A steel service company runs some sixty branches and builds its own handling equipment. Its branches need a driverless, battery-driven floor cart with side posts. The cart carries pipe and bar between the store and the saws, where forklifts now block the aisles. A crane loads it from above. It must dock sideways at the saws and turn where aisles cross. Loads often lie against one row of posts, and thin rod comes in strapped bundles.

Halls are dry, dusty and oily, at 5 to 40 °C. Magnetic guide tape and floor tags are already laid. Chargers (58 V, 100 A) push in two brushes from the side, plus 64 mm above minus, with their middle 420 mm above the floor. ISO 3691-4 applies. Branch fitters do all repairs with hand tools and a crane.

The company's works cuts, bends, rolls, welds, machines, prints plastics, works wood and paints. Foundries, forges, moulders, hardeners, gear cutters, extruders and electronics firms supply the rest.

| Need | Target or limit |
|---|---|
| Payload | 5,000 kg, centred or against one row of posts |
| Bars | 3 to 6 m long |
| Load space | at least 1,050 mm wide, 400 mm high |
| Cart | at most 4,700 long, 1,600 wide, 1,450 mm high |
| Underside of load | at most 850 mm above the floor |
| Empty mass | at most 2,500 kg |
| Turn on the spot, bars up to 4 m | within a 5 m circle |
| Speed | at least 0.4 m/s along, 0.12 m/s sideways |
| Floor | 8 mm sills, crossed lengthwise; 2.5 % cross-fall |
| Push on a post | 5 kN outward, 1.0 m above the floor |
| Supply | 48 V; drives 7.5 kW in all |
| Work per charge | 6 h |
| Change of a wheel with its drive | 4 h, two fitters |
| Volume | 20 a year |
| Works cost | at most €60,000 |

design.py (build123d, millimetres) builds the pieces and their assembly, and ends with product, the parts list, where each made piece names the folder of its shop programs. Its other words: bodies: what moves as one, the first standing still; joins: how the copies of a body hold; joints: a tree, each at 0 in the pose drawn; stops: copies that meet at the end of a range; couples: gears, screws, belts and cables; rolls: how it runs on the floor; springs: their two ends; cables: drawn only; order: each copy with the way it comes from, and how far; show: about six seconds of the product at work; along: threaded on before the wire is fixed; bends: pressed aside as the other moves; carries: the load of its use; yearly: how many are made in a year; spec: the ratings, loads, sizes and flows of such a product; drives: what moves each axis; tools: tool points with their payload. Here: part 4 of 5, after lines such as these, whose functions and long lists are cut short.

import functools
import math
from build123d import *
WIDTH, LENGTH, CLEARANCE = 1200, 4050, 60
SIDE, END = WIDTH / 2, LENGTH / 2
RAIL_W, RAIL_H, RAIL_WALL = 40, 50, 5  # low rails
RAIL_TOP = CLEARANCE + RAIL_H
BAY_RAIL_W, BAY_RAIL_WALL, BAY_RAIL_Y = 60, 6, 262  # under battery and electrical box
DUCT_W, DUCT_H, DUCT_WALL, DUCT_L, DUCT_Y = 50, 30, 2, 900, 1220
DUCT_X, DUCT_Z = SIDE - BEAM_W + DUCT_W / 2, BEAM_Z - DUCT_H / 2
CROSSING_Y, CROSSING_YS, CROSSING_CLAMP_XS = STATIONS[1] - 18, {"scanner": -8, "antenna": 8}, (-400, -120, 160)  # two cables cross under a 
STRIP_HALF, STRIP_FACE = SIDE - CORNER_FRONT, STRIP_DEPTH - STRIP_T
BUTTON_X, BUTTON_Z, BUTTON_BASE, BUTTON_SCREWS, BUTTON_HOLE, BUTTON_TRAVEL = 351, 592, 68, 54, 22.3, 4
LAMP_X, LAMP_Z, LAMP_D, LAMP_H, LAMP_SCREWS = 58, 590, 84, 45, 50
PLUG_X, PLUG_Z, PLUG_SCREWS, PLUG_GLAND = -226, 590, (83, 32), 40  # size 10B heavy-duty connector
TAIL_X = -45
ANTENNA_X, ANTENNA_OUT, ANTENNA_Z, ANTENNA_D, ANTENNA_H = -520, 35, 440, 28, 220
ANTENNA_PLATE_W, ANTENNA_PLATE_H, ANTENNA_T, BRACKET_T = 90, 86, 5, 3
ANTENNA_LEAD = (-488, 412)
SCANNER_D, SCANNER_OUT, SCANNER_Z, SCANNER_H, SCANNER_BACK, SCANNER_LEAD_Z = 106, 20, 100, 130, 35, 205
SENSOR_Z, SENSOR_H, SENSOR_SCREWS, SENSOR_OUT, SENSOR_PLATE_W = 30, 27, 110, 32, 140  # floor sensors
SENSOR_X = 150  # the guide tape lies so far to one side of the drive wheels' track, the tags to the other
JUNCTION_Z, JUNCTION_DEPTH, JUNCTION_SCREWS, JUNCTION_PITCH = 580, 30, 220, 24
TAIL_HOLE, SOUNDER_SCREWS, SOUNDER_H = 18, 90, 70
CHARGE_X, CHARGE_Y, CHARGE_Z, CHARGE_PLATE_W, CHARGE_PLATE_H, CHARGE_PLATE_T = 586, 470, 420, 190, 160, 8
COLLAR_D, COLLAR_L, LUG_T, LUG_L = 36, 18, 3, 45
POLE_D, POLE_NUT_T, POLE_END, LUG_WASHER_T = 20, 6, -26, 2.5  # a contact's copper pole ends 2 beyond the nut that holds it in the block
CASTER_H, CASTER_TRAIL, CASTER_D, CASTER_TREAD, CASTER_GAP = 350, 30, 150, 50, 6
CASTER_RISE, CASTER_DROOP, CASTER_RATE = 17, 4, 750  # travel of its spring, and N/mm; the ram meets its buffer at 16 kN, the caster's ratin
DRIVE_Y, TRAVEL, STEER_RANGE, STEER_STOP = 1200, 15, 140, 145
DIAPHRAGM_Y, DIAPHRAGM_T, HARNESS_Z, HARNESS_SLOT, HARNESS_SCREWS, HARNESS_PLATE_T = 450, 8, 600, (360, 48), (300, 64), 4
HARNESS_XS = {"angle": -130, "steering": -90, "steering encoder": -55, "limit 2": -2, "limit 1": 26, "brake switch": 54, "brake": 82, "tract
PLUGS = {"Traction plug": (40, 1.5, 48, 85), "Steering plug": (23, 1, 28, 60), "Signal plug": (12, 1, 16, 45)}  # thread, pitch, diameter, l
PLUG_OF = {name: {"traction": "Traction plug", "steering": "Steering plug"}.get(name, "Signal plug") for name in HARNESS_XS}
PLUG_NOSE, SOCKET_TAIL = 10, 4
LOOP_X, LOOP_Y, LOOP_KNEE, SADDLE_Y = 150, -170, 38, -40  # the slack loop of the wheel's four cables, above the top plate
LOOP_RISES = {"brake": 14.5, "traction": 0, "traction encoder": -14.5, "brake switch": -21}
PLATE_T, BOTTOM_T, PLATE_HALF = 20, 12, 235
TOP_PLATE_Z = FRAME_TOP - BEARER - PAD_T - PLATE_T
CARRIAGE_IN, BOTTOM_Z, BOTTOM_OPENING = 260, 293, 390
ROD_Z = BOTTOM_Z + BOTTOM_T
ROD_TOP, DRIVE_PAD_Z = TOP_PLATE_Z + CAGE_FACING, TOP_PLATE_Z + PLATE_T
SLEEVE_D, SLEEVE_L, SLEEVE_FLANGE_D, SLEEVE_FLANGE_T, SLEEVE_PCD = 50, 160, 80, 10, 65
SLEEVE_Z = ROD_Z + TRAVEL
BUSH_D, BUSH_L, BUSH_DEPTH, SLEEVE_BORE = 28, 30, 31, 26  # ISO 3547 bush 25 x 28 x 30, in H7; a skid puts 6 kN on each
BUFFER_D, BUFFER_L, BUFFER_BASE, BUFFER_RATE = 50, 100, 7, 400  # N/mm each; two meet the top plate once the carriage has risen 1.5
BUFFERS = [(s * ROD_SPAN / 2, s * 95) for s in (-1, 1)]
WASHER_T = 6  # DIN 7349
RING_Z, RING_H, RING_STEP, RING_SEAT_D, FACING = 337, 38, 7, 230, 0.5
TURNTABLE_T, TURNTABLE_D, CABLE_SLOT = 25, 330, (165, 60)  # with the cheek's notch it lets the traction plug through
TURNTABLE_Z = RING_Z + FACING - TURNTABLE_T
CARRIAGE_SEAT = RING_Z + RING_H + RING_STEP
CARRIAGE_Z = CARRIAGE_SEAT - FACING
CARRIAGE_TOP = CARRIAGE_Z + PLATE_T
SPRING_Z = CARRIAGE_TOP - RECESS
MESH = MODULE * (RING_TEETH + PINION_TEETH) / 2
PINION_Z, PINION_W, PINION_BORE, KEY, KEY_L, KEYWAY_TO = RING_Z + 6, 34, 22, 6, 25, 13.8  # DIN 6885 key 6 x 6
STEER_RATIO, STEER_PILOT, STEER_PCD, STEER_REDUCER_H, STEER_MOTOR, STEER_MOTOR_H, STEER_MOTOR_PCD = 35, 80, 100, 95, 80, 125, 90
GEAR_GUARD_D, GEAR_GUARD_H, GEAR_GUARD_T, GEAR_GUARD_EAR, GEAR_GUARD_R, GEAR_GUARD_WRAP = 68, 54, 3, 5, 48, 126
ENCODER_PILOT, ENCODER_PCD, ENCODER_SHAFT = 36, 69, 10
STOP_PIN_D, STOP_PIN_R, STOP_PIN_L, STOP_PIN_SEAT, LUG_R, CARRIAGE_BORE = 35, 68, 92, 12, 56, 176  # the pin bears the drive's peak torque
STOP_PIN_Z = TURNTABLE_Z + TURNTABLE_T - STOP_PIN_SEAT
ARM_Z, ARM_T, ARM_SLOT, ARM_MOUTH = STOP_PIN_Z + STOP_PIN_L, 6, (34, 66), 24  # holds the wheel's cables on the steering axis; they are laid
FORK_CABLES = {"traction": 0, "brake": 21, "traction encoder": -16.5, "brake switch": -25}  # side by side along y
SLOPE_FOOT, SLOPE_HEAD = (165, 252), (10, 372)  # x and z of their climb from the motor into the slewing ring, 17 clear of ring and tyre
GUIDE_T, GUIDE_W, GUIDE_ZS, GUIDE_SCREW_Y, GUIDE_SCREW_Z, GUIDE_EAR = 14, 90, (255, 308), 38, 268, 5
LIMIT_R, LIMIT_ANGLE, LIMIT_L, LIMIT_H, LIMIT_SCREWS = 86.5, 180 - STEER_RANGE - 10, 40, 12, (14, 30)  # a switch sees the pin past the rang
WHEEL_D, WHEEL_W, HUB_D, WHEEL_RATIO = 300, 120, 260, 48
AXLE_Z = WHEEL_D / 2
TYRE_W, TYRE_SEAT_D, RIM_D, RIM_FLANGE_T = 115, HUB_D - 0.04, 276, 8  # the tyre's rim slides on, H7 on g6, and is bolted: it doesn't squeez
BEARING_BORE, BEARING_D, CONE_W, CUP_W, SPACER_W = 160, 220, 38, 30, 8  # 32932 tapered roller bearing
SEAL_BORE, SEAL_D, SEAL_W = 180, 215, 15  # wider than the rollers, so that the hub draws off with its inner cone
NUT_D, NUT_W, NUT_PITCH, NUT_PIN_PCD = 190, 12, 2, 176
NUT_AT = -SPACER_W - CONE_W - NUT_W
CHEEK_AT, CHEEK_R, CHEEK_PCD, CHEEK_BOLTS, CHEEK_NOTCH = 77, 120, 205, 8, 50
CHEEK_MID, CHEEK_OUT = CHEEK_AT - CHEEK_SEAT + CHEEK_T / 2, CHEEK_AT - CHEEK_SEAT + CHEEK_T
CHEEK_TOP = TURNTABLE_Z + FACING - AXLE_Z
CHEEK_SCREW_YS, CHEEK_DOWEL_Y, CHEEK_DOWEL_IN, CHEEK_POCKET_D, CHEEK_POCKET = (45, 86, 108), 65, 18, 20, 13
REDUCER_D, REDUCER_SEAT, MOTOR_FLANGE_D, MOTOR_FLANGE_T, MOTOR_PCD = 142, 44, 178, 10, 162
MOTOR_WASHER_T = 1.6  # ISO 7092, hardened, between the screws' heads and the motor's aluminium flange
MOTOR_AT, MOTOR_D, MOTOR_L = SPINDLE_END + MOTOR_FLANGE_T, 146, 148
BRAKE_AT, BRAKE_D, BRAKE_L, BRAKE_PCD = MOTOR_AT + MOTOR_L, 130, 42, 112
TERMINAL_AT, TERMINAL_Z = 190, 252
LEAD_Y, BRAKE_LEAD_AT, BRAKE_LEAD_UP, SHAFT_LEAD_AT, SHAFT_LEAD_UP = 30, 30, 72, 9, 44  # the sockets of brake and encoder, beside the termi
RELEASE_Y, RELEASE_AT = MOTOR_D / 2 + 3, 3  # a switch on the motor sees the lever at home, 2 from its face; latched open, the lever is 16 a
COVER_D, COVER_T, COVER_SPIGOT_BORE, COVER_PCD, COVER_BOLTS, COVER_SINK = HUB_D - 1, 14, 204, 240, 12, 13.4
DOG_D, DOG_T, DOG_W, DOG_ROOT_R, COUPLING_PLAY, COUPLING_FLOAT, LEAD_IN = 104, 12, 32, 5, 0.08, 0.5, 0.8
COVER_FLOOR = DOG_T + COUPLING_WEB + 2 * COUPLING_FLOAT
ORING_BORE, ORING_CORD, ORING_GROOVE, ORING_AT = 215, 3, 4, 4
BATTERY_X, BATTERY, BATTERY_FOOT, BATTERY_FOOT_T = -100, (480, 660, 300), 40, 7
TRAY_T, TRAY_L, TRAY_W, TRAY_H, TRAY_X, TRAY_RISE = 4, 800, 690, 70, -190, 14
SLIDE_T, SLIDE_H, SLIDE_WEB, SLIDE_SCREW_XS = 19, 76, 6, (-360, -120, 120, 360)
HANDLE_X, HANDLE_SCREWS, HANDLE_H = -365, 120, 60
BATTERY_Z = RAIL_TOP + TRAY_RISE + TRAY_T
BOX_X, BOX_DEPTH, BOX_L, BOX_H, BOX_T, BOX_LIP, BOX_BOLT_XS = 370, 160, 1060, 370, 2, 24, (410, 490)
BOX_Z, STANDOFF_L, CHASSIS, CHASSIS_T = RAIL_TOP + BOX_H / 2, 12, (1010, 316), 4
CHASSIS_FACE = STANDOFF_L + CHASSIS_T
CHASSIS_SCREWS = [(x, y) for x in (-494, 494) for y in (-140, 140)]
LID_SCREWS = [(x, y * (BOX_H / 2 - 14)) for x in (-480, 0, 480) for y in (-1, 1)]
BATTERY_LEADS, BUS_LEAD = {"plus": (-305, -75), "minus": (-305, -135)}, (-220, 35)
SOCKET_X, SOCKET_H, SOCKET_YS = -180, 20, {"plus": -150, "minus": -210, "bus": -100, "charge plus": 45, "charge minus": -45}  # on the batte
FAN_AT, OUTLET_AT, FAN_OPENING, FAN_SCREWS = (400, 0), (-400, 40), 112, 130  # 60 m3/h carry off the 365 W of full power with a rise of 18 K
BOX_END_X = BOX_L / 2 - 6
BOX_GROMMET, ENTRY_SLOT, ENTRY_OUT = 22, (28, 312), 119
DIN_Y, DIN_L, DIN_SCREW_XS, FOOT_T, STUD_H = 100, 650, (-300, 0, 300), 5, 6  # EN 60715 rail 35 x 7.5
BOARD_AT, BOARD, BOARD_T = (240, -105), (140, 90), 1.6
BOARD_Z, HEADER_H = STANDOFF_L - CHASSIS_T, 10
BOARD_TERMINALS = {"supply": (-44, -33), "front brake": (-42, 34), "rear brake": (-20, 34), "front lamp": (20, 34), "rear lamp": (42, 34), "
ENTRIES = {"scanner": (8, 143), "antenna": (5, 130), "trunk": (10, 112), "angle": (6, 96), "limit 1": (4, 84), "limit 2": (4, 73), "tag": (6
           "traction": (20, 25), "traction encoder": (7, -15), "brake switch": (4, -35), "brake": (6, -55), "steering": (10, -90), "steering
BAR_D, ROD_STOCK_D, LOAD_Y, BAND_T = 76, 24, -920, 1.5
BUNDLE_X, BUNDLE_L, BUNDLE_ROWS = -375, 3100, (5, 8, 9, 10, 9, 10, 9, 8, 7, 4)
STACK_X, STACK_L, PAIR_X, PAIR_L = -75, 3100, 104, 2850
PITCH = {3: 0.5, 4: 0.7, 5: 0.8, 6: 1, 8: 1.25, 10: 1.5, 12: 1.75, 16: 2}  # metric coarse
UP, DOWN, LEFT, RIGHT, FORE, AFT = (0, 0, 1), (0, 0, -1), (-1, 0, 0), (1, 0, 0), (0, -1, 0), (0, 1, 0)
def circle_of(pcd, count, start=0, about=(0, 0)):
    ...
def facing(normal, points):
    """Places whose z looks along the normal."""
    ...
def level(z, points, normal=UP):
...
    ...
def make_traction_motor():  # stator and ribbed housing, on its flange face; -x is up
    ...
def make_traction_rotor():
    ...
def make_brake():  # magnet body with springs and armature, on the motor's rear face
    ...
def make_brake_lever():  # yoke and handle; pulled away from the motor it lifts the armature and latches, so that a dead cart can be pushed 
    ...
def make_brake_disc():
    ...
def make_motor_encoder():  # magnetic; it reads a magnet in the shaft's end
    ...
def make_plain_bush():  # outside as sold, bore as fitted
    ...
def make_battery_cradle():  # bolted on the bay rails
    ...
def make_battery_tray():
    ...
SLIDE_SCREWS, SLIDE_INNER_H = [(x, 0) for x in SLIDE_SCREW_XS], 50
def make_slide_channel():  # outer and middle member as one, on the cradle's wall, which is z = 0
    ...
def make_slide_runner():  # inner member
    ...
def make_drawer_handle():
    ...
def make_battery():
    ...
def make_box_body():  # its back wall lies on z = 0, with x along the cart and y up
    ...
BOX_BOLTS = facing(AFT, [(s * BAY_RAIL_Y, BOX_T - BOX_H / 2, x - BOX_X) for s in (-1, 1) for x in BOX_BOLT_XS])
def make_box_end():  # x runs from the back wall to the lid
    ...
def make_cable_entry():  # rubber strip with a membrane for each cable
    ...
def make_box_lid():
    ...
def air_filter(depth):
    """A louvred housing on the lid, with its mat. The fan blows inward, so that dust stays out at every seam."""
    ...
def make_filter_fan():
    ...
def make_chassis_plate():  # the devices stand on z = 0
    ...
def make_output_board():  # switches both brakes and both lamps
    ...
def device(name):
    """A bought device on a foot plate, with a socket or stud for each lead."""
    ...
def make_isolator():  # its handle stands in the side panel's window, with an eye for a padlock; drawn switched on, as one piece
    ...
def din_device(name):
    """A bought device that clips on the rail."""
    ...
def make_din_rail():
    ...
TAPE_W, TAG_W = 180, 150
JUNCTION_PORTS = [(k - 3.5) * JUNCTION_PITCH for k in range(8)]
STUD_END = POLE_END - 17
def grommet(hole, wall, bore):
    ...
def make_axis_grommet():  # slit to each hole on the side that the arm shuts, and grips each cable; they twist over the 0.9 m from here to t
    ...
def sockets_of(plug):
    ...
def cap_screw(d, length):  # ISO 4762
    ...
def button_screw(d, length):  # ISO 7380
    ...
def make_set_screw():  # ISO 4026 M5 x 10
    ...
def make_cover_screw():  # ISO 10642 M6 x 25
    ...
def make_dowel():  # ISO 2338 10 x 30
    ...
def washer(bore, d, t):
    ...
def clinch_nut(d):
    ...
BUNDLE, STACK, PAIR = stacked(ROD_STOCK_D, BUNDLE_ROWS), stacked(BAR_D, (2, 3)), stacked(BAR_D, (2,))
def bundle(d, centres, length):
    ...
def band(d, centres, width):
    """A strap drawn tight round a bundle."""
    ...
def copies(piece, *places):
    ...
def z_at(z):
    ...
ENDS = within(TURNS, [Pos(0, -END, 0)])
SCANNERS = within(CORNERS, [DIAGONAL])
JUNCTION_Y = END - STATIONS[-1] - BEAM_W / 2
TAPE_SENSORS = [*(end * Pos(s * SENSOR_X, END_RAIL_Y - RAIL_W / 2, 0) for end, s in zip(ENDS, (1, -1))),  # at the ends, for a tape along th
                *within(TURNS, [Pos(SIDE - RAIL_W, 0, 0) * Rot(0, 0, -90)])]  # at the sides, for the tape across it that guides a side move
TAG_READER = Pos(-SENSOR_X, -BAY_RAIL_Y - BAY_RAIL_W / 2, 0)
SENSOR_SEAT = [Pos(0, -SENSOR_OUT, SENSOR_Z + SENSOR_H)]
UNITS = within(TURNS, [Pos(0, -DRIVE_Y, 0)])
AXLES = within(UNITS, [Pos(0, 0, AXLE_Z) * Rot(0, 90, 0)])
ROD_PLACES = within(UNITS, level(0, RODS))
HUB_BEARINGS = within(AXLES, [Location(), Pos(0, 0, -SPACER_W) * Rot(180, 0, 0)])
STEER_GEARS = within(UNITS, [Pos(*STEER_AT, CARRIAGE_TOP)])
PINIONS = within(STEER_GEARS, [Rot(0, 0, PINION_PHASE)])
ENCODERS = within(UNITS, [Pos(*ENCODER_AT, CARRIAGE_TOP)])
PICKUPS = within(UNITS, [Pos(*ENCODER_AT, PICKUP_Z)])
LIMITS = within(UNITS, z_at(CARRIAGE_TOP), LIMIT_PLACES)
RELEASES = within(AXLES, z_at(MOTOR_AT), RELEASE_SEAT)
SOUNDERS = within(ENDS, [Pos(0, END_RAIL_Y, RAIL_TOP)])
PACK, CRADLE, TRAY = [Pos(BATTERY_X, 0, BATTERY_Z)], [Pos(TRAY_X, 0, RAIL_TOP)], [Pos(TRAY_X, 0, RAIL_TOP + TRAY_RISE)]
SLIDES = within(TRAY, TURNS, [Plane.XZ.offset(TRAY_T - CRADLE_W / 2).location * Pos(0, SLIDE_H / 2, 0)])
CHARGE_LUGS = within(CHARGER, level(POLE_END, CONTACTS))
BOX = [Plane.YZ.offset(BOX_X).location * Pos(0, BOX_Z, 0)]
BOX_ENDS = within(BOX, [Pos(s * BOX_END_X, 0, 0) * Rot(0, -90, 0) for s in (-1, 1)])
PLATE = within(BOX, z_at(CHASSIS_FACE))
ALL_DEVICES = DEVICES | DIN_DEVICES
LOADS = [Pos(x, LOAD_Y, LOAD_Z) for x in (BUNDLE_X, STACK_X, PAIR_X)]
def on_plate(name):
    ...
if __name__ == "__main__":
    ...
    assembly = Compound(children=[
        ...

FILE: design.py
        *copies(cap_screw(12, 30), UNITS, level(BOTTOM_Z, CAGE_SCREWS, DOWN)),  # Cage screw
        *copies(make_guide_rod(), ROD_PLACES, z_at(ROD_Z)),  # Guide rod
        *copies(washer(13, 30, WASHER_T), ROD_PLACES, z_at(TOP_PLATE_Z + PLATE_T)),  # Upper rod washer
        *copies(cap_screw(12, 35), ROD_PLACES, z_at(TOP_PLATE_Z + PLATE_T + WASHER_T)),  # Upper rod screw
        *copies(washer(13, 30, WASHER_T), ROD_PLACES, z_at(BOTTOM_Z - WASHER_T)),  # Lower rod washer
        *copies(cap_screw(12, 30), ROD_PLACES, level(BOTTOM_Z - WASHER_T, [(0, 0)], DOWN)),  # Lower rod screw
        *copies(make_spring_seat(), ROD_PLACES, level(ROD_TOP, [(0, 0)], DOWN)),  # Spring seat
        *copies(make_spring(), ROD_PLACES, z_at(SPRING_Z)),  # Suspension spring
        *copies(make_carriage_plate(), UNITS, z_at(CARRIAGE_Z)),  # Carriage plate
        *copies(make_buffer(), UNITS, level(CARRIAGE_TOP, BUFFERS)),  # Buffer
        *copies(make_sleeve(), ROD_PLACES, z_at(SLEEVE_Z)),  # Sleeve
        *copies(make_plain_bush(), ROD_PLACES, z_at(SLEEVE_Z + BUSH_DEPTH - BUSH_L) + z_at(SLEEVE_Z + SLEEVE_L - BUSH_DEPTH)),  # Plain bush
        *copies(cap_screw(6, 20), UNITS, level(CARRIAGE_SEAT - SLEEVE_FLANGE_T, SLEEVE_SCREWS, DOWN)),  # Sleeve screw
        *copies(make_slewing_inner_ring(), UNITS, z_at(RING_Z)),  # Slewing inner ring
        *copies(make_slewing_gear_ring(), UNITS, z_at(RING_Z)),  # Slewing gear ring
        *copies(cap_screw(12, 50), UNITS, level(CARRIAGE_TOP, INNER_BOLTS)),  # Inner ring bolt
        *copies(make_dowel(), UNITS, level(CARRIAGE_SEAT - 14, INNER_DOWELS)),  # Inner ring dowel
        *copies(cap_screw(12, 50), UNITS, level(TURNTABLE_Z, OUTER_BOLTS, DOWN)),  # Gear ring bolt
        *copies(make_dowel(), UNITS, level(RING_Z - 16, OUTER_DOWELS)),  # Gear ring dowel
        *copies(make_steering_reducer(), STEER_GEARS),  # Steering reducer housing
        *copies(make_steering_output(), PINIONS),  # Steering reducer output
        *copies(make_steering_input(), STEER_GEARS),  # Steering reducer input
        *copies(cap_screw(6, 25), STEER_GEARS, level(10, STEER_SCREWS)),  # Steering reducer screw
        *copies(make_steering_motor(), STEER_GEARS, z_at(STEER_REDUCER_H)),  # Steering motor stator
        *copies(make_steering_rotor(), STEER_GEARS, z_at(STEER_REDUCER_H)),  # Steering motor rotor
        *copies(cap_screw(5, 20), STEER_GEARS, level(STEER_REDUCER_H + 10, STEER_MOTOR_SCREWS)),  # Steering motor screw
        *copies(make_pinion(), PINIONS, z_at(PINION_Z - CARRIAGE_TOP)),  # Pinion
        *copies(make_key(), PINIONS, z_at(STEER_TIP + 4)),  # Pinion key
        *copies(washer(8.4, 30, WASHER_T), PINIONS, z_at(PINION_Z - CARRIAGE_TOP - WASHER_T)),  # Pinion washer
        *copies(button_screw(8, 25), PINIONS, level(PINION_Z - CARRIAGE_TOP - WASHER_T, [(0, 0)], DOWN)),  # Pinion screw
        *copies(make_angle_encoder(), ENCODERS),  # Angle encoder
        *copies(make_angle_encoder_shaft(), ENCODERS),  # Angle encoder shaft
        *copies(cap_screw(4, 12), ENCODERS, level(6, ENCODER_SCREWS)),  # Angle encoder screw
        *copies(make_encoder_gear(), PICKUPS),  # Encoder gear
        *copies(make_encoder_key(), PICKUPS),  # Encoder key
        *copies(make_set_screw(), PICKUPS, facing(LEFT, [(0.5 - ENCODER_SHAFT / 2 - 10, 0, PICKUP_SCREW_Z)])),  # Encoder gear screw
        *copies(make_gear_guard(), UNITS, z_at(CARRIAGE_Z), GEAR_GUARDS),  # Gear guard
        *copies(cap_screw(4, 12), UNITS, GEAR_GUARDS, level(CARRIAGE_Z - GEAR_GUARD_EAR, GEAR_GUARD_SCREWS, DOWN)),  # Gear guard screw
        *copies(make_limit_switch(), LIMITS),  # Limit switch
        *copies(cap_screw(4, 20), LIMITS, level(LIMIT_H, [(x, 0) for x in LIMIT_SCREWS])),  # Limit switch screw
        *copies(make_turntable(), UNITS, z_at(TURNTABLE_Z)),  # Turntable
        *copies(make_stop_pin(), UNITS, [Pos(-STOP_PIN_R, 0, STOP_PIN_Z)]),  # Stop pin
        *copies(make_cable_arm(), UNITS, z_at(ARM_Z)),  # Cable arm
        *copies(make_axis_grommet(), UNITS, [Pos(SLOPE_HEAD[0], 0, ARM_Z)]),  # Axis grommet
        *copies(cap_screw(12, 110), UNITS, [Pos(-STOP_PIN_R, 0, ARM_Z + ARM_T)]),  # Stop pin bolt
        *copies(make_fork_cheek(), AXLES, z_at(CHEEK_AT)),  # Fork cheek
        *copies(make_dowel(), UNITS, level(AXLE_Z + CHEEK_TOP - CHEEK_DOWEL_IN, CHEEK_DOWELS)),  # Cheek dowel
        *copies(cap_screw(12, 35), UNITS, level(TURNTABLE_Z + TURNTABLE_T - CHEEK_POCKET, CHEEK_SCREWS)),  # Cheek screw
        *copies(make_cable_guide(), AXLES, z_at(CHEEK_OUT)),  # Cable guide
        *copies(make_cable_guide_cap(), AXLES, z_at(CHEEK_OUT)),  # Cable guide cap
        *copies(cap_screw(5, 30), AXLES, level(CHEEK_OUT + GUIDE_T + GUIDE_EAR, GUIDE_SCREWS)),  # Cable guide screw
        *copies(make_spindle(), AXLES),  # Spindle
        *copies(cap_screw(12, 60), AXLES, level(CHEEK_OUT, SPINDLE_BOLTS)),  # Spindle bolt
        *copies(make_bearing_cone(), HUB_BEARINGS),  # Hub bearing cone
        *copies(make_bearing_cup(), HUB_BEARINGS),  # Hub bearing cup
        *copies(make_cup_spacer(), AXLES, z_at(-SPACER_W)),  # Cup spacer
        *copies(make_cone_spacer(), AXLES, z_at(-SPACER_W)),  # Cone spacer
        *copies(make_ring_nut(), AXLES, z_at(NUT_AT)),  # Ring nut
        *copies(make_set_screw(), AXLES, level(NUT_AT + NUT_W - 10, NUT_LOCKS, DOWN)),  # Ring nut screw
        *copies(make_hub(), AXLES),  # Hub
        *copies(make_lip_seal(), AXLES, z_at(SEAL_AT)),  # Lip seal
        *copies(make_tyre(), AXLES),  # Tyre
        *copies(make_hub_cover(), AXLES, z_at(-WHEEL_W / 2)),  # Hub cover
        *copies(make_o_ring(), AXLES, z_at(ORING_AT + ORING_GROOVE / 2 - WHEEL_W / 2)),  # Cover seal
        *copies(make_cover_screw(), AXLES, level(-WHEEL_W / 2 - COVER_T, COVER_SCREWS, DOWN)),  # Cover screw
        *copies(cap_screw(8, 35), AXLES, level(-WHEEL_W / 2 - COVER_T - RIM_FLANGE_T, HUB_BOLTS, DOWN)),  # Hub bolt
        *copies(make_coupling_ring(), AXLES, z_at(COUPLING_FLOAT - COVER_FLOOR - WHEEL_W / 2)),  # Coupling ring
        *copies(make_drive_dog(), AXLES, z_at(-WHEEL_W / 2)),  # Drive dog
        *copies(cap_screw(10, 30), AXLES, level(-WHEEL_W / 2 - DOG_T, OUTPUT_BOLTS, DOWN)),  # Output bolt
        *copies(make_wheel_reducer(), AXLES),  # Wheel reducer housing
        *copies(make_wheel_output(), AXLES),  # Wheel reducer output
        *copies(make_wheel_input(), AXLES),  # Wheel reducer input
        *copies(make_traction_motor(), AXLES, z_at(MOTOR_AT)),  # Traction motor stator
        *copies(make_traction_rotor(), AXLES, z_at(MOTOR_AT)),  # Traction motor rotor
        *copies(washer(8.4, 15, MOTOR_WASHER_T), AXLES, level(MOTOR_AT + MOTOR_FLANGE_T, MOTOR_BOLTS)),  # Traction motor washer
        *copies(cap_screw(8, 35), AXLES, level(MOTOR_AT + MOTOR_FLANGE_T + MOTOR_WASHER_T, MOTOR_BOLTS)),  # Traction motor bolt
        *copies(make_brake(), AXLES, z_at(BRAKE_AT)),  # Brake magnet
        *copies(make_brake_disc(), AXLES, z_at(BRAKE_AT)),  # Brake disc
        *copies(make_brake_lever(), AXLES, z_at(BRAKE_AT)),  # Brake lever
        *copies(cap_screw(6, 50), AXLES, level(BRAKE_AT + BRAKE_L, BRAKE_BOLTS)),  # Brake screw
        *copies(make_limit_switch(), RELEASES),  # Brake switch
        *copies(cap_screw(4, 20), RELEASES, level(LIMIT_H, [(x, 0) for x in LIMIT_SCREWS])),  # Brake switch screw
        *copies(make_motor_encoder(), AXLES, z_at(BRAKE_AT + BRAKE_L)),  # Motor encoder
        *copies(button_screw(3, 10), AXLES, level(BRAKE_AT + BRAKE_L + 3, SHAFT_ENCODER_SCREWS)),  # Motor encoder screw
        *copies(make_battery_cradle(), CRADLE),  # Battery cradle
        *copies(button_screw(6, 10), CRADLE, level(TRAY_T, CRADLE_BOLTS)),  # Cradle screw
        *copies(make_slide_channel(), SLIDES),  # Slide channel
        *copies(button_screw(5, 10), SLIDES, level(-TRAY_T, SLIDE_SCREWS, DOWN)),  # Slide channel screw
        *copies(make_slide_runner(), SLIDES),  # Slide runner
        *copies(button_screw(5, 10), SLIDES, level(SLIDE_T + TRAY_T, SLIDE_SCREWS)),  # Slide runner screw
        *copies(make_battery_tray(), TRAY),  # Battery tray
        *copies(make_drawer_handle(), TRAY, [Pos(HANDLE_X, 0, TRAY_T)]),  # Drawer handle
        *copies(button_screw(6, 16), TRAY, [Pos(HANDLE_X, 0, 0)], level(0, HANDLE_FEET, DOWN)),  # Drawer handle screw
        *copies(clinch_nut(6), PACK, level(-TRAY_T, BATTERY_BOLTS, DOWN)),  # Battery nut

        *copies(make_battery(), PACK),  # Battery
        *copies(cap_screw(6, 16), PACK, level(BATTERY_FOOT_T, BATTERY_BOLTS)),  # Battery bolt
        *copies(make_box_body(), BOX),  # Box body
        *copies(make_box_end(), BOX_ENDS),  # Box end
        *copies(make_cable_entry(), BOX_ENDS, [Pos(CHASSIS_FACE + ENTRY_OUT, 0, 0)]),  # Cable entry
        *copies(grommet(BOX_GROMMET, BOX_T, 13), BOX, level(0, [*BATTERY_LEADS.values(), BUS_LEAD], DOWN)),  # Box grommet
        *copies(washer(6, 8.7, STANDOFF_L), BOX, level(0, CHASSIS_SCREWS)),  # Chassis standoff
        *copies(clinch_nut(5), BOX, level(BOX_DEPTH - BOX_T, LID_SCREWS, DOWN)),  # Lid nut
        *copies(cap_screw(6, 10), BOX, BOX_BOLTS),  # Box bolt
        *copies(make_box_lid(), BOX, z_at(BOX_DEPTH)),  # Box lid
        *copies(button_screw(5, 10), BOX, level(BOX_DEPTH + BOX_T, LID_SCREWS)),  # Lid screw
        *copies(clinch_nut(5), BOX, level(BOX_DEPTH, FILTER_SCREWS, DOWN)),  # Filter nut
        *copies(make_filter_fan(), BOX, level(BOX_DEPTH + BOX_T, [FAN_AT])),  # Filter fan
        *copies(air_filter(20), BOX, level(BOX_DEPTH + BOX_T, [OUTLET_AT])),  # Outlet filter
        *copies(button_screw(5, 10), BOX, level(BOX_DEPTH + BOX_T + 4, FILTER_SCREWS)),  # Filter screw
        *copies(make_chassis_plate(), PLATE),  # Chassis plate
        *copies(grommet(BOX_GROMMET, CHASSIS_T, 13), PLATE, level(0, [*BATTERY_LEADS.values(), BUS_LEAD])),  # Chassis grommet
        *copies(cap_screw(6, 12), PLATE, level(0, CHASSIS_SCREWS)),  # Chassis screw
        *copies(make_din_rail(), PLATE, [Pos(0, DIN_Y, 0)]),  # Device rail
        *copies(button_screw(4, 6), PLATE, level(1, [(x, DIN_Y) for x in DIN_SCREW_XS])),  # Device rail screw
        *copies(device("Traction drive"), on_plate("Traction drive")),  # Traction drive
        *copies(device("Steering drive"), on_plate("Steering drive")),  # Steering drive
        *copies(device("Fuse"), on_plate("Fuse")),  # Fuse
        *copies(make_isolator(), on_plate("Isolator")),  # Isolator
        *copies(device("Control fuse"), on_plate("Control fuse")),  # Control fuse
        *copies(device("Contactor"), on_plate("Contactor")),  # Contactor
        *copies(device("Distribution block"), on_plate("Distribution block")),  # Distribution block
        *copies(device("Precharge unit"), on_plate("Precharge unit")),  # Precharge unit
        *copies(device("Branch fuse block"), on_plate("Branch fuse block")),  # Branch fuse block
        *copies(cap_screw(4, 10), PLATE, level(FOOT_T, DEVICE_SCREWS)),  # Device screw
        *copies(din_device("Terminal strip"), on_plate("Terminal strip")),  # Terminal strip
        *copies(din_device("Converter"), on_plate("Converter")),  # Converter
        *copies(din_device("Safety controller"), on_plate("Safety controller")),  # Safety controller
        *copies(din_device("Motion monitor"), on_plate("Motion monitor")),  # Motion monitor
        *copies(din_device("Vehicle controller"), on_plate("Vehicle controller")),  # Vehicle controller
        *copies(din_device("Radio"), on_plate("Radio")),  # Radio
        *copies(washer(3, 4.2, STANDOFF_L), PLATE, level(-CHASSIS_T, BOARD_POSTS)),  # Board standoff
        PLATE[0] * Pos(*BOARD_AT, BOARD_Z) * make_output_board(),  # Output board-1
        *copies(cap_screw(3, 8), PLATE, level(BOARD_Z + BOARD_T, BOARD_POSTS)),  # Board screw
        LOADS[0] * bundle(ROD_STOCK_D, BUNDLE, BUNDLE_L),  # Rod bundle-1
        *copies(band(ROD_STOCK_D, BUNDLE, 50), [LOADS[0] * Pos(0, y, 0) for y in (50, 110, 1550, BUNDLE_L - 150)]),  # Rod bundle strap
        LOADS[1] * bundle(BAR_D, STACK, STACK_L),  # Bar stack-1
        *copies(band(BAR_D, STACK, 90), [LOADS[1] * Pos(0, y, 0) for y in (100, STACK_L - 130)]),  # Bar stack strap
        LOADS[2] * bundle(BAR_D, PAIR, PAIR_L),  # Bar pair-1
        *copies(band(BAR_D, PAIR, 60), [LOADS[2] * Pos(0, y, 0) for y in (25, PAIR_L - 100)]),  # Bar pair strap
    ])


# ======== Harness

def spot(place, x, y, z, body="frame"):
    return body, (place * Pos(x, y, z)).position


def lead(d, colour, *corners):
    """A cable along straight runs between corners, bent at a little over three diameters."""
    listed = lambda body, p, way: [body, [round(v, 2) for v in p], [round(v, 4) for v in way]]
    ways = [(b[1] - a[1]).normalized() for a, b in zip(corners, corners[1:])]
    through = [listed(*corners[0], ways[0])]
    for (body, p), before, after in zip(corners[1:], ways, ways[1:]):
        reach = 3.2 * d * math.tan(math.radians(before.get_angle(after)) / 2)
        through += [listed(body, p - before * reach, before), listed(body, p + after * reach, after)] if reach > 0.1 else [listed(body, p, after)]
    return {"d": d, "finish": f"{colour} rubber", "through": [*through, listed(*corners[-1], ways[-1])]}


HERE = Location()
NAMES = ("front", "rear")


def terminal(name, which, k=0):
    """A terminal's place over the chassis plate."""
    if name == "Output board":
        return BOARD_AT[0] + BOARD_TERMINALS[which][0], BOARD_AT[1] + BOARD_TERMINALS[which][1], BOARD_Z + BOARD_T + HEADER_H
    places, _, _, depth, terminals = ALL_DEVICES[name]
    return places[k][0] + terminals[which][0], places[k][1] + terminals[which][1], depth + STUD_H


def link(d, colour, a, b, height):
    """A wire from terminal to terminal inside the box."""
    return lead(d, colour, *[spot(PLATE[0], *p) for p in (a, (*a[:2], height), (*b[:2], height), b)])


def from_battery(d, colour, socket, entry, rise, to, height):
    """From a plug on the battery's lid, over it, down behind it and through the back of the box."""
    x, top, down = BATTERY_X + SOCKET_X, BATTERY_Z + BATTERY[2] + SOCKET_H, BOX_X - 150 + rise
    outside = [(x, SOCKET_YS[socket], top), (x, SOCKET_YS[socket], top + rise), (down, entry[0], top + rise), (down, entry[0], BOX_Z + entry[1])]
    return lead(d, colour, *[spot(HERE, *p) for p in outside], *[spot(PLATE[0], *p) for p in ((*entry, height), (*to[:2], height), to)])


def into_box(k, entry, lane, to):
    """The last corners of a cable: across the cart in its lane, through the end of the box, down to its terminal."""
    s, y = 2 * k - 1, ENTRIES[entry][1]
    bend = [(s * (BOX_END_X - 40), y, ENTRY_OUT)] if y != to[1] else []
    return [spot(PLATE[0], *p) for p in ((s * lane, y, ENTRY_OUT), *bend, (*to[:2], ENTRY_OUT), to)]


def unit_cables(k):
    unit, carriage, fork = UNITS[k], f"{NAMES[k]} carriage", f"{NAMES[k]} fork"
    level_at = lambda x, y, rise=0: spot(unit, x, y, HARNESS_Z + rise)

    def run(entry, colour, start, lane, to):
        """Two cables: from the drive unit to its plug, and from the socket in the diaphragm down to the box."""
        (d, height), x = ENTRIES[entry], HARNESS_XS[entry]
        plug = DIAPHRAGM_Y - DIAPHRAGM_T / 2 - HARNESS_PLATE_T - PLUGS[PLUG_OF[entry]][3]
        return [lead(d, colour, *start, level_at(x, plug - 55), level_at(x, plug)),
                lead(d, colour, level_at(x, DIAPHRAGM_Y + DIAPHRAGM_T / 2 + SOCKET_TAIL), level_at(x, DRIVE_Y - lane), spot(unit, x, DRIVE_Y - lane, BOX_Z + height), *into_box(k, entry, lane, to))]

    def from_fork(entry, *start):
        """From a device on the fork through the guide, up the steering axis to the arm's grommet, and round the slack loop."""
        y, rise, (foot_x, foot_z), (x, head_z) = FORK_CABLES[entry], LOOP_RISES[entry], SLOPE_FOOT, SLOPE_HEAD
        held = [spot(unit, *p, fork) for p in (*start, (foot_x, y, foot_z), (x, y, head_z), (x, y, ARM_Z + 20))]
        return [*held, level_at(x, y, rise - LOOP_KNEE), *[level_at(*p, rise) for p in ((x, y - LOOP_KNEE), (x, LOOP_Y), (LOOP_X, LOOP_Y), (LOOP_X, 180))]]

    from_socket = lambda along, y, up: [(along, y, AXLE_Z + up), (along, y, TERMINAL_Z), (TERMINAL_AT - 2, y, TERMINAL_Z)]
    strip = lambda which: terminal("Terminal strip", which, k)
    angle_z = CARRIAGE_TOP + ANGLE_LEAD_Z
    tail = BRAKE_AT + RELEASE_AT - LIMIT_L
    from_release = [(tail, -RELEASE_Y - LIMIT_H / 2, AXLE_Z), (tail - 20, -RELEASE_Y - LIMIT_H / 2, AXLE_Z), (tail - 20, -RELEASE_Y, AXLE_Z + 50), (tail - 20, -LEAD_Y - 8, TERMINAL_Z)]
    cables = [
        *run("traction", "orange", from_fork("traction", (TERMINAL_AT, 0, TERMINAL_Z)), 660, terminal("Traction drive", "motor", k)),
        *run("brake", "black", from_fork("brake", *from_socket(BRAKE_AT + BRAKE_LEAD_AT, LEAD_Y, BRAKE_LEAD_UP)), 632, terminal("Output board", f"{NAMES[k]} brake")),
        *run("brake switch", "yellow", from_fork("brake switch", *from_release), 643, terminal("Safety controller", f"{NAMES[k]} release")),
        *run("traction encoder", "green", from_fork("traction encoder", *from_socket(BRAKE_AT + BRAKE_L + SHAFT_LEAD_AT, -LEAD_Y, SHAFT_LEAD_UP)), 620, terminal("Motion monitor", f"{NAMES[k]} wheel")),
        *run("angle", "violet", [spot(unit, 41 - MESH, 0, angle_z, carriage), spot(unit, -115, 0, angle_z, carriage), level_at(HARNESS_XS["angle"], 150)], 715, terminal("Motion monitor", f"{NAMES[k]} angle")),
    ]
    for (entry, x), colour, lane, which in zip(STEER_LEADS.items(), ("orange", "green"), (700, 685), ("motor", "encoder")):
        start = [spot(unit, x, MESH + STEER_MOTOR / 2 + out, HARNESS_Z, carriage) for out in (12, 42)]
        cables += run(entry, colour, start, lane, terminal("Steering drive", which, k))
    for n, (lane, x) in enumerate(((608, 80), (598, 58))):
        at = LIMITS[2 * k + n]
        start = [spot(at, LIMIT_L, 0, LIMIT_H / 2, carriage), spot(at, LIMIT_L + 20, 0, LIMIT_H / 2, carriage), spot(at, LIMIT_L + 20, 0, 150), level_at(x, 190), level_at(x, 260)]
        cables += run(f"limit {n + 1}", "grey", start, lane, strip(f"limit {n + 1}"))
    return cables


def end_cables(k):
    end, s = ENDS[k], 1 - 2 * k  # s: which way the electrical box lies along this end's x
    face = JUNCTION_Y - JUNCTION_DEPTH
    port = lambda n, y: [spot(end, JUNCTION_PORTS[n], y, JUNCTION_Z), spot(end, JUNCTION_PORTS[n], face, JUNCTION_Z)]
    from_strip = lambda d, x, z, behind, n, y: lead(d, "black", spot(end, x, STRIP_FACE + behind, z), spot(end, x, 170, z), *port(n, y))
    past_duct = END - DUCT_Y + DUCT_L / 2 + 40
    in_duct = lambda x: [spot(end, x, 300, DUCT_Z), spot(end, x, past_duct, DUCT_Z)]

    def to_box(entry, x, lane, to):
        """Out of a duct, across the cart in the clamps if it has to, and down to its entry."""
        across = []
        if x * s < 0:
            y, leave = CROSSING_Y + CROSSING_YS[entry], 250 + 3 * CROSSING_YS[entry]
            across = [spot(HERE, *p) for p in ((x, y, DUCT_Z), (leave, y, DUCT_Z), (leave + 80, -lane, BOX_Z + ENTRIES[entry][1]))]
        return [*in_duct(x), *across, *into_box(k, entry, lane, to)]

    def from_side_sensor(at, lane):
        """Up behind the low rail, along a bay rail, and over it between battery and box."""
        x, y, z = BOX_X - 130, s * (BAY_RAIL_W / 2 + 4 - BAY_RAIL_Y), CLEARANCE + RAIL_H / 2
        under = [(at.position.X, y, z), (x, y + s * 30, z), (x, y + s * 30, RAIL_TOP + 20), (x, -s * lane, RAIL_TOP + 20), (x, -s * lane, BOX_Z + ENTRIES["side tape"][1])]
        return lead(6, "black", *[spot(at, TAPE_W / 2 + out, 0, -SENSOR_H / 2) for out in (14, 35)], *[spot(HERE, *p) for p in under],
                    *into_box(k, "side tape", lane, terminal("Terminal strip", "side tape", k)))

    sensor = TAPE_SENSORS[k] * SENSOR_SEAT[0]
    cables = [
        from_strip(6, -BUTTON_X, BUTTON_Z, 40, 1, 390),
        from_strip(6, BUTTON_X, BUTTON_Z, 40, 6, 390),
        from_strip(6, LAMP_X, LAMP_Z, 14, 5, 370),
        lead(6, "black", spot(SOUNDERS[k], 0, 18, SOUNDER_H / 2), spot(SOUNDERS[k], 0, 70, SOUNDER_H / 2), *port(7 * k, 425)),
        lead(6, "black", spot(sensor, TAPE_W / 2 + 14, 0, -SENSOR_H / 2), spot(sensor, TAPE_W / 2 + 45, 0, -SENSOR_H / 2), spot(sensor, TAPE_W / 2 + 45, 0, 450), *port(4, 370)),
        from_side_sensor(TAPE_SENSORS[2 + k] * SENSOR_SEAT[0], 552),
        lead(10, "grey", *port(7 - 7 * k, 400)[::-1], spot(end, s * 400, 230, DUCT_Z - 15), spot(end, s * (DUCT_X + 11), 230, DUCT_Z - 15),
             *to_box("trunk", s * (DUCT_X + 11), 580, terminal("Terminal strip", "trunk", k))),
        lead(8, "yellow", spot(SCANNERS[k], 0, SCANNER_BACK, SCANNER_LEAD_Z), spot(end, 10 - DUCT_X, SIDE - DUCT_X + 10, SCANNER_LEAD_Z), spot(end, 10 - DUCT_X, SIDE - DUCT_X + 10, DUCT_Z),
             *to_box("scanner", 10 - DUCT_X, 580, terminal("Safety controller", f"{NAMES[k]} scanner"))),
    ]
    if k == 0:
        x, z = ANTENNA_LEAD
        tail_y = STRIP_FACE - PLUG_GLAND
        reader = TAG_READER * SENSOR_SEAT[0]
        cables += [
            from_strip(8, PLUG_X, PLUG_Z, 12, 2, 370),
            lead(10, "light grey", spot(end, PLUG_X + 86, tail_y, PLUG_Z), spot(end, TAIL_X, tail_y, PLUG_Z), spot(end, TAIL_X, 170, PLUG_Z), *port(3, 350)),
            lead(5, "black", *[spot(end, *p) for p in ((ANTENNA_X, -ANTENNA_OUT, ANTENNA_Z - 30), (ANTENNA_X, -ANTENNA_OUT, 358), (x, -20, 358), (x, -20, z), (x, 150, z), (-DUCT_X - 10, 250, DUCT_Z))],
                 *to_box("antenna", -DUCT_X - 10, 565, terminal("Radio", "antenna"))),
            lead(6, "black", spot(reader, TAG_W / 2 + 14, 0, -SENSOR_H / 2), spot(reader, SENSOR_X, 0, -SENSOR_H / 2), spot(HERE, 0, -552, 150), spot(HERE, 0, -552, BOX_Z + ENTRIES["tag"][1]),
                 *into_box(0, "tag", 552, terminal("Terminal strip", "tag"))),
        ]
    else:
        cables += [from_strip(6, PLUG_X, PLUG_Z, 40, 2, 370), from_strip(6, TAIL_X, PLUG_Z, 40, 3, 350)]
    return cables


def box_wires():
    plus, minus = (lambda n: terminal("Distribution block", n, 0)), (lambda n: terminal("Distribution block", n, 1))
    safety, control = (lambda which: terminal("Safety controller", which)), (lambda which: terminal("Vehicle controller", which))
    monitor, branch = (lambda which: terminal("Motion monitor", which)), (lambda which: terminal("Branch fuse block", which))
    wires = [
        from_battery(12, "red", "plus", BATTERY_LEADS["plus"], 80, terminal("Fuse", "in"), 88),
        link(12, "red", terminal("Fuse", "out"), terminal("Isolator", "in"), 98),
        link(12, "red", terminal("Isolator", "out"), terminal("Contactor", "in", 0), 103),
        link(12, "red", terminal("Contactor", "out", 0), terminal("Contactor", "in", 1), 103),
        link(12, "red", terminal("Contactor", "out", 1), plus(2), 103),
        from_battery(12, "black", "minus", BATTERY_LEADS["minus"], 50, minus(0), 88),
        link(5, "red", terminal("Isolator", "out"), terminal("Control fuse", "in"), 74),
        link(3, "red", terminal("Control fuse", "out"), terminal("Converter", "plus"), 126),
        link(4, "black", terminal("Terminal strip", "key", 1), terminal("Converter", "key"), 138),
        link(3, "black", minus(1), terminal("Converter", "minus"), 130),
        link(3, "red", terminal("Contactor", "in", 1), terminal("Precharge unit", "in"), 78),
        link(3, "red", terminal("Contactor", "out", 1), terminal("Precharge unit", "out"), 78),
        link(3, "red", terminal("Control fuse", "out"), terminal("Output board", "supply"), 62),
        link(3, "black", minus(5), terminal("Output board", "supply"), 70),
        link(5, "blue", terminal("Converter", "out"), branch("in"), 108),
        link(4, "blue", branch("safety"), safety("supply"), 87),
        link(4, "blue", branch("control"), control("supply"), 98),
        link(5, "yellow", safety("motion"), monitor("link"), 90),
        link(4, "yellow", safety("brakes"), terminal("Output board", "safety"), 134),
        link(4, "yellow", safety("coil 1"), terminal("Contactor", "coil", 0), 122),
        link(4, "yellow", safety("coil 2"), terminal("Contactor", "coil", 1), 122),
        link(5, "grey", safety("link"), control("link"), 90),
        link(5, "green", control("net"), terminal("Radio", "net"), 92),
        link(6, "grey", control("board"), terminal("Output board", "control"), 124),
        link(4, "grey", control("precharge"), terminal("Precharge unit", "coil"), 128),
        from_battery(6, "violet", "bus", BUS_LEAD, 100, control("battery"), 124),
        link(3, "blue", (FAN_AT[0], FAN_AT[1] + 48, BOX_DEPTH + BOX_T - CHASSIS_FACE + 41), branch("fan"), 139),
    ]
    for k, name in enumerate(NAMES):
        wires += [
            link(9, "red", plus(5 * k), terminal("Traction drive", "plus", k), 130 - 44 * k),
            link(9, "black", minus(2 + 2 * k), terminal("Traction drive", "minus", k), 128),
            link(5, "red", plus(1 + 3 * k), terminal("Steering drive", "plus", k), 136 - 60 * k),
            link(5, "black", minus(1 + 2 * k), terminal("Steering drive", "minus", k), 100),
            link(6, "violet", control(f"{name} bus"), terminal("Traction drive", "bus", k), 100),
            link(6, "violet", terminal("Traction drive", "bus", k), terminal("Steering drive", "bus", k), 78),
            link(6, "grey", terminal("Terminal strip", "link", k), control(name), 132),
            link(4, "blue", branch(name), terminal("Terminal strip", "supply", k), 92 + 16 * k),
            link(6, "green", monitor(f"{name} drive"), terminal("Traction drive", "encoder", k), 106),
            link(4, "yellow", safety("stop"), terminal("Traction drive", "stop", k), 113),
            link(4, "yellow", terminal("Traction drive", "stop", k), terminal("Steering drive", "stop", k), 70),
            link(5, "yellow", terminal("Terminal strip", "safe", k), safety(name), 126),
            link(4, "black", terminal("Terminal strip", "lamp", k), terminal("Output board", f"{name} lamp"), 120),
            link(3, "yellow", terminal("Contactor", "mirror", k), safety("mirror"), 114),
        ]
    x, top = BATTERY_X + SOCKET_X, BATTERY_Z + BATTERY[2] + SOCKET_H
    for lug, pole, colour, rise in zip(CHARGE_LUGS, ("plus", "minus"), ("red", "black"), (62, 42)):
        y = SOCKET_YS[f"charge {pole}"]
        over = [spot(HERE, *p) for p in ((x - 140, CHARGE_Y - 2 * LUG_L, top + rise), (x, y, top + rise), (x, y, top))]
        wires.append(lead(9, colour, spot(lug, LUG_L, 0, -5.5), spot(lug, 2 * LUG_L, 0, -5.5), *over))
    return wires


# ======== Pieces, joins, joints and order

BODY, POST_PAINT, GREEN, BLACK_STEEL, ZINC = "#2f3749 paint", "#252c3d paint", "#1fc62b paint", "blackened steel", "zinc steel"
S235, S355, DC01, C45 = "mild steel S235", "structural steel S355", "steel DC01", "steel C45"
MADE = [
    (S355, BODY, "Side beam, Cross beam, End cross beam, Drive bearer, Drive pad, Diaphragm, Pedestal, Pedestal gusset, Caster pad, Skid, Stanchion pad, Charge plate"),
    (S235, BODY, "Low rail, Upright, End rail, Bay rail, Cable duct, End deck, Middle deck, Antenna corner, Scanner corner, Plain corner, Lifting doubler"),
    (S235, BODY, "Front strip, Rear strip, Strip rib, Panel stop, Timber strap, Battery cradle, Battery tray"),
    (S355, POST_PAINT, "Stanchion inner flange"),
    (S235, POST_PAINT, "Stanchion outer flange, Stanchion web, Stanchion stiffener, Stanchion cap"),
    ("pine", "pine", "Timber, Wide chock, Slim chock"),
    (DC01, GREEN, "End panel, Side panel, Charge panel, Wheel panel, Scanner guard, Guard skirt, Guard lid, Scanner bracket"),
    (S355, "black paint", "Antenna bracket"),
    (DC01, "light grey paint", "Box body, Box end, Box lid"),
    (S235, ZINC, "Chassis plate, Caster shim, Drive shim, Cable arm"),
    ("aluminium 5052-H32", "aluminium", "Sensor bracket"),
    (S355, "dark grey paint", "Top plate, Cage wall, Bottom plate, Carriage plate, Turntable, Fork cheek"),
    ("hardened shaft steel", "steel", "Guide rod"),
    (C45, BLACK_STEEL, "Sleeve, Spring seat, Spindle, Ring nut, Cup spacer, Cone spacer, Stop pin, Hub, Hub cover, Drive dog, Encoder gear"),
    ("alloy steel 42CrMo4", BLACK_STEEL, "Pinion"),
    ("spring steel", "blue paint", "Suspension spring"),
    ("PETG", "yellow plastic", "Gear guard, Cable guide, Cable guide cap"),
    ("ductile iron", "cast iron", "Coupling ring"),
    ("FR4", "green", "Output board"),
]
STANDARD = {
    "ISO4762 M16x30": "Stanchion bolt", "ISO4762 M16x40": "Drive bolt", "ISO4017 M12x35": "Caster bolt",
    "ISO4762 M12x110": "Stop pin bolt", "ISO4762 M12x60": "Spindle bolt", "ISO4762 M12x50": "Gear ring bolt, Inner ring bolt",
    "ISO4762 M12x35": "Upper rod screw, Cheek screw", "ISO4762 M12x30": "Lower rod screw, Cage screw",
    "ISO4762 M10x30": "Output bolt", "ISO4762 M8x70": "Timber bolt", "ISO4762 M8x35": "Traction motor bolt, Hub bolt", "ISO10642 M6x25": "Cover screw",
    "ISO4762 M6x50": "Brake screw", "ISO4762 M6x25": "Steering reducer screw", "ISO4762 M6x20": "Sleeve screw", "ISO4762 M6x16": "Battery bolt", "ISO4762 M6x12": "Chassis screw, Antenna bracket screw", "ISO4762 M6x10": "Box bolt",
    "ISO4762 M5x30": "Cable guide screw", "ISO4762 M5x20": "Steering motor screw", "ISO4762 M5x12": "Junction box screw",
    "ISO4762 M4x20": "Limit switch screw, Brake switch screw", "ISO4762 M4x12": "Lamp screw, Angle encoder screw, Gear guard screw", "ISO4762 M4x10": "Device screw", "ISO4762 M3x8": "Board screw",
    "ISO7380 M8x25": "Pinion screw", "ISO7380 M6x20": "Charge block screw", "ISO7380 M6x16": "Drawer handle screw", "ISO7380 M6x10": "Cradle screw",
    "ISO7380 M6x8": "End panel screw", "ISO7380 M5x12": "Unit socket screw", "ISO7380 M5x8": "Side panel screw",
    "ISO7380 M5x10": "Guard screw, Scanner bracket screw, Scanner screw, Sensor bracket screw, Lid screw, Filter screw, Sounder screw, Slide channel screw, Slide runner screw",
    "ISO7380 M4x10": "Pendant socket screw, Sensor screw", "ISO7380 M4x6": "Device rail screw", "ISO7380 M3x10": "Stop button screw, Motor encoder screw",
    "ISO4026 M5x10": "Encoder gear screw, Ring nut screw", "WOOD 5x40": "Timber screw", "ISO2338 10x30": "Drive dowel, Inner ring dowel, Gear ring dowel, Cheek dowel",
    "STANDOFF M6x12": "Chassis standoff", "STANDOFF M3x12": "Board standoff", "CLINCH M5": "Lid nut, Filter nut", "CLINCH M6": "Battery nut", "ISO4032 M10": "Charge nut", "ORING 215x3": "Cover seal",
}


def threads(d, depth, places, male=False, pitch=None):
    return [{"male": male, "d": d, "pitch": pitch or PITCH[d], "from": list(at.position), "to": list((at * Pos(0, 0, -depth)).position)} for at in places]


def bought(name, material, finish, grams=None, **more):
    return {"bought": name, "material": material, "finish": finish, **({"grams": grams} if grams else {}), **more}


SLEWING = "four-point ball slewing ring 180 x 342.5 x 45, sealed, outer gear module 2.5, 135 teeth"
STEER_REDUCER = f"planetary reducer size 90 with a long shaft, {STEER_RATIO}:1, 110 Nm"
STEER_SERVO = "servo motor 48 V 750 W 20 A, 2.4 Nm at 3000 rpm, with magnetic encoder"
WHEEL_REDUCER = f"planetary reducer size 142 with flange output, {WHEEL_RATIO}:1, 900 Nm"
WHEEL_SERVO = "servo motor 48 V 3 kW 90 A, 19 Nm at 1500 rpm, IP54"
BRAKE, ANGLE = "spring-applied brake 48 V 45 W, 16 Nm, with latching hand release", "multi-turn absolute safety encoder 58 mm with a keyed shaft, SSI and sin/cos, PL d, 24 V 1 W"
CASTER = f"spring-loaded twin-wheel swivel castor {CASTER_D} x {CASTER_TREAD}, crowned polyurethane 70 Shore D, 1600 kg, {CASTER_RATE} N/mm, {CASTER_RISE + CASTER_DROOP} mm travel to a buffer"
TAPER, SLIDE = "tapered roller bearing 32932, 160 x 220 x 38", "full-extension telescopic slide 800 x 76 x 19, 220 kg a pair, locks in and out"
STOP, HAN = "emergency stop button 40 mm on a square base, twist release, two contacts 24 V 3 A", "heavy-duty connector size 10B, housing and hood, 16 A"
CHARGING = "side charging contact block 60 V 100 A"
UNITS_BOUGHT = {
    "Slewing inner ring": bought(SLEWING, "steel", "steel", threads=threads(12, RING_H, level(RING_H + RING_STEP, INNER_BOLTS))),
    "Slewing gear ring": bought(SLEWING, "steel", "steel", threads=threads(12, RING_H, level(0, OUTER_BOLTS, DOWN))),
    "Steering reducer housing": bought(STEER_REDUCER, "aluminium", "aluminium", 2000, threads=threads(5, 18, level(STEER_REDUCER_H, STEER_MOTOR_SCREWS))),
    "Steering reducer output": bought(STEER_REDUCER, "steel", "steel", 900, threads=threads(8, 20, level(STEER_TIP, [(0, 0)], DOWN))),
    "Steering reducer input": bought(STEER_REDUCER, "steel", "steel", 400),
    "Steering motor stator": bought(STEER_SERVO, "aluminium", "black paint", 2000),
    "Steering motor rotor": bought(STEER_SERVO, "steel", "steel", 900),
    "Pinion key": bought("parallel key DIN 6885 B 6 x 6 x 25", "steel", "steel"),
    "Encoder key": bought("parallel key DIN 6885 B 3 x 3 x 16", "steel", "steel"),
    "Timber washer": bought("washer ISO 7093 M8", "steel", ZINC),
    "Pinion washer": bought("shaft end washer 8.4 x 30 x 6", "steel", ZINC),
    "Upper rod washer": bought("thick washer DIN 7349 M12", "steel", ZINC),
    "Lower rod washer": bought("thick washer DIN 7349 M12", "steel", ZINC),
    "Angle encoder": bought(ANGLE, "aluminium", "blue paint", 350),
    "Angle encoder shaft": bought(ANGLE, "steel", "steel", 70),
    "Limit switch": bought("inductive proximity switch 24 V 0.2 A, 5 mm range", "PBT-GF30", "orange plastic", 40),
    "Plain bush": bought("PTFE-lined plain bush ISO 3547, 25 x 28 x 30", "steel", "steel", 28),
    "Buffer": bought(f"polyurethane spring buffer {BUFFER_D} x {BUFFER_L} on an M10 stud, {BUFFER_RATE} N/mm", "TPU", "#c9902c plastic", 330, threads=threads(10, 16, [HERE], True)),
    "Hub bearing cone": bought(TAPER, "steel", "steel", 2800),
    "Hub bearing cup": bought(TAPER, "steel", "steel", 1400),
    "Lip seal": bought(f"radial shaft seal {SEAL_BORE} x {SEAL_D} x {SEAL_W}", "rubber NBR", "black rubber", 180),
    "Tyre": bought("bolt-on tyre 300 x 115, polyurethane on a flanged steel rim with a bore of 260 H7, 2200 kg", "polyurethane", "#e8b422 plastic", 10000),
    "Wheel reducer housing": bought(WHEEL_REDUCER, "steel", "steel", 7500),
    "Wheel reducer output": bought(WHEEL_REDUCER, "steel", "steel", 5000, threads=threads(10, 22, level(-WHEEL_W / 2, OUTPUT_BOLTS, DOWN))),
    "Wheel reducer input": bought(WHEEL_REDUCER, "steel", "steel", 2200),
    "Traction motor stator": bought(WHEEL_SERVO, "aluminium", "black paint", 10500, threads=threads(6, 14, level(MOTOR_L, BRAKE_BOLTS)) + threads(4, 10, RELEASE_SCREWS)),
    "Traction motor rotor": bought(WHEEL_SERVO, "steel", "steel", 4500),
    "Traction motor washer": bought("hardened washer ISO 7092 M8, 300 HV", "steel", ZINC),
    "Brake magnet": bought(BRAKE, "steel", ZINC, 2900, threads=threads(3, 10, level(BRAKE_L, SHAFT_ENCODER_SCREWS))),
    "Brake disc": bought(BRAKE, "steel", BLACK_STEEL, 300),
    "Brake lever": bought(BRAKE, "steel", ZINC),
    "Brake switch": bought("inductive safety switch 24 V 0.1 A, two channels, PL d, 4 mm range", "PBT-GF30", "yellow plastic", 40),
    "Motor encoder": bought("magnetic safety motor encoder 17 bit, two channels, SSI and sin/cos, PL d, 24 V 1 W", "aluminium", "black paint", 120),
    "Caster plate": bought(CASTER, "steel", ZINC),
    "Caster ram": bought(CASTER, "steel", ZINC),
    "Caster buffer": bought(CASTER, "polyurethane", "#c9902c plastic", 35),
    "Caster spring": bought(CASTER, "spring steel", "red paint", 1700),
    "Caster fork": bought(CASTER, "steel", ZINC),
    "Caster wheel": bought(CASTER, "cast iron", "dark grey paint"),
    "Caster tread": bought(CASTER, "polyurethane", "#b5482a plastic", 310),
    "Caster bearing": bought(CASTER, "steel", "steel", 130),
    "Laser scanner": bought("safety laser scanner 270 degrees with switched field sets, 24 V 4 W", "aluminium", "black paint", 1100, threads=threads(5, 10, within([Pos(0, -BRACKET_T, 0)], SCANNER_SCREWS))),
    "Stop button base": bought(STOP, "PC", "#b3261a plastic", 20),
    "Stop button body": bought(STOP, "PC", "#e8861c plastic", 60),
    "Stop button mushroom": bought(STOP, "PC", "#e04a22 plastic", 20),
    "Lamp": bought("amber LED signal lamp 48 V 5 W", "PC", "#ffd21a plastic", 150, threads=threads(4, 10, level(0, circle_of(LAMP_SCREWS, 2), DOWN))),
    "Pendant socket": bought(HAN, "aluminium", "#8d929c paint", 190),
    "Pendant plug": bought(HAN, "aluminium", "#aeb2bd paint", 210),
    "Antenna": bought("rod antenna 2.4 and 5 GHz", "ASA", "white plastic", 140, threads=threads(16, 22, [HERE], True, 1)),
    "Antenna nut": bought("panel nut M16 x 1", "brass", "chrome", threads=threads(16, 12, z_at(12), pitch=1)),
    "Key switch": bought("key switch 22 mm, off, manual and automatic, 48 V 2 A", "brass", "chrome", 90, threads=threads(22, 16, [HERE], True, 1)),
    "Reset button": bought("push button 22 mm, 24 V 2 A", "PC", "blue plastic", 40, threads=threads(22, 16, [HERE], True, 1)),
    "Switch nut": bought("panel nut M22 x 1", "brass", "chrome", threads=threads(22, 6, z_at(6), pitch=1)),
    "Junction box": bought("M12 distribution box, 7 ports and trunk, 48 V 4 A", "PBT-GF30", "black plastic", 300),
    "Sounder": bought("warning sounder 24 V 3 W, 90 dB", "ABS", "grey plastic", 180),
    "Tape sensor": bought("magnetic guide tape sensor 24 V 1 W", "aluminium", "black paint", 250, threads=threads(4, 10, level(0, [(x, 0) for x in SENSOR_XS]))),
    "Tag reader": bought("RFID tag reader 24 V 2 W", "PBT-GF30", "yellow plastic", 260, threads=threads(4, 10, level(0, [(x, 0) for x in SENSOR_XS]))),
    "Charge block": bought(CHARGING, "PA6-GF30 V0", "black plastic"),
    "Charge contact": bought(CHARGING, "copper", "copper", threads=threads(10, POLE_END - STUD_END, z_at(POLE_END), True) + threads(POLE_D, 12, z_at(POLE_END + 12), True, 1)),
    "Pole nut": bought(CHARGING, "brass", "brass", threads=threads(POLE_D, POLE_NUT_T, z_at(POLE_NUT_T), pitch=1)),
    "Charge washer": bought("conical spring washer DIN 6796 M10", "spring steel", ZINC),  # 3.2 high when free, drawn pressed flat
    "Charge lug": bought("tubular cable lug 25 mm2, M10", "copper", "copper"),
    "Terminal boot": bought("insulating boot for an M10 terminal", "rubber EPDM", "black rubber"),

    "Slide channel": bought(SLIDE, "steel", ZINC, 3600, threads=threads(5, SLIDE_WEB, level(SLIDE_WEB, SLIDE_SCREWS))),
    "Slide runner": bought(SLIDE, "steel", ZINC, 1300, threads=threads(5, SLIDE_T - SLIDE_WEB - 1, level(SLIDE_T, SLIDE_SCREWS))),
    "Drawer handle": bought(f"bow handle {HANDLE_SCREWS}, M6", "aluminium", "black paint", threads=threads(6, 14, level(0, HANDLE_FEET, DOWN))),
    "Filter fan": bought("filter fan 24 V 6 W, 60 m3/h, IP54", "ABS", "light grey plastic", 450),
    "Outlet filter": bought("outlet filter with mat, IP54", "ABS", "light grey plastic", 150),
    "Battery": bought("lithium iron phosphate battery 48 V 300 Ah, with protection, thermistors, 300 A terminal fuse, fused charge relay and CAN", "steel", "black paint", 140000),
    "Device rail": bought("top-hat rail EN 60715 35 x 7.5", "steel", ZINC),
    "Traction drive": bought("servo drive 48 V 100 A, 200 A peak, CANopen, safe torque off", "aluminium", "dark grey paint", 1900),
    "Steering drive": bought("servo drive 48 V 25 A, 60 A peak, CANopen, safe torque off", "aluminium", "dark grey paint", 550),
    "Fuse": bought("fuse 80 V 250 A in its holder", "PBT-GF30 V0", "black plastic", 200),
    "Control fuse": bought("fuse 80 V 10 A in its holder", "PBT-GF30 V0", "black plastic", 40),
    "Branch fuse block": bought("blade fuse block 32 V, five ways, with fuses of 3 A, 2 A, 2 A, 2 A and 1 A", "PBT-GF30 V0", "black plastic", 110),
    "Isolator": bought("battery isolator switch 48 V 300 A, lockable", "PBT-GF30 V0", "red plastic", 450),
    "Contactor": bought("DC contactor 80 V 250 A with mirror contact, coil 24 V 8 W", "PBT-GF30 V0", "black plastic", 600),
    "Distribution block": bought("distribution block 300 A with fused outlets", "PBT-GF30 V0", "grey plastic", 320),
    "Precharge unit": bought("precharge resistor 25 ohm 50 W with fuse and relay 24 V", "aluminium", "gold", 120),
    "Terminal strip": bought("rail terminal strip with plugs, 48 V 10 A", "PA6 V0", "grey plastic", 250),
    "Converter": bought("DC converter 48 V to 24 V 10 A, with remote switch input", "aluminium", "aluminium", 900),
    "Safety controller": bought("safety controller 24 V 6 W, two channels, with two force-guided relays 60 V 6 A", "PC V0", "yellow plastic", 500),
    "Motion monitor": bought("safe speed and direction module of the safety controller, 24 V 3 W, PL d, four encoder inputs, two repeated outputs", "PC V0", "yellow plastic", 250),
    "Vehicle controller": bought("programmable controller 24 V 12 W, CAN and Ethernet, with four relay outputs 60 V DC", "PC V0", "dark grey plastic", 700),
    "Radio": bought("wireless LAN client, powered over Ethernet 24 V 6 W", "aluminium", "blue paint", 450),
    "Duct bush": bought("end bush for tube 50 x 30", "rubber EPDM", "black rubber"),
    "Cable clamp": bought("twin cable clamp on a weld plate", "steel", ZINC, 90),
    "Cable entry": bought("membrane cable entry strip 312 x 28", "rubber EPDM", "black rubber"),
    "Cable saddle": bought("cable saddle on a weld plate", "steel", ZINC, 150),
    "Axis grommet": bought("split cable grommet 66 x 34 with strain relief", "rubber EPDM", "black rubber"),
    "Unit socket": bought("bulkhead plate with keyed sockets, M40 100 A, M23 30 A and seven M12", "aluminium", "aluminium", 700,
                          threads=[t for plug, (d, pitch, *_) in PLUGS.items() for t in threads(d, PLUG_NOSE, level(HARNESS_PLATE_T + PLUG_NOSE, sockets_of(plug)), True, pitch)]),
    **{plug: bought(f"keyed circular plug M{d}", "zinc", "chrome", grams, threads=threads(d, PLUG_NOSE + 1, z_at(PLUG_NOSE + 1), pitch=pitch)) for (plug, (d, pitch, *_)), grams in zip(PLUGS.items(), (380, 130, 25))},
    **{f"{where} grommet": bought(f"grommet for a {hole} mm hole", "rubber EPDM", "black rubber") for where, hole in (("Tail", TAIL_HOLE), ("Antenna", 11), ("Box", BOX_GROMMET), ("Chassis", BOX_GROMMET))},
    "Rod bundle": bought(f"bundle of bright steel rod {ROD_STOCK_D} mm", "steel", "#7b8191 paint", prop=True),
    "Bar stack": bought(f"five bright steel bars {BAR_D} mm", "steel", "#c4c4c6 paint", prop=True),
    "Bar pair": bought(f"two bright steel bars {BAR_D} mm", "steel", "#c4bcc6 paint", prop=True),
    **{name: bought("woven polyester strapping", "fabric", "white fabric", prop=True) for name in ("Rod bundle strap", "Bar stack strap", "Bar pair strap")},
}
pieces = {name: {"folder": name.lower().replace(" ", "_"), "material": material, "finish": finish} for material, finish, names in MADE for name in names.split(", ")}
pieces |= {name: {"bought": size} for size, names in STANDARD.items() for name in names.split(", ")} | UNITS_BOUGHT
for name in "Stanchion bolt, End panel screw, Side panel screw, Guard screw, Scanner bracket screw, Stop button screw, Pendant socket screw, Antenna bracket screw".split(", "):
    pieces[name]["finish"] = ZINC
pieces["Spindle"]["threads"] = threads(BEARING_BORE, NUT_W + 1, level(NUT_AT, [(0, 0)], DOWN), True, NUT_PITCH)
pieces["Ring nut"]["threads"] = threads(BEARING_BORE, NUT_W, z_at(NUT_W), pitch=NUT_PITCH)
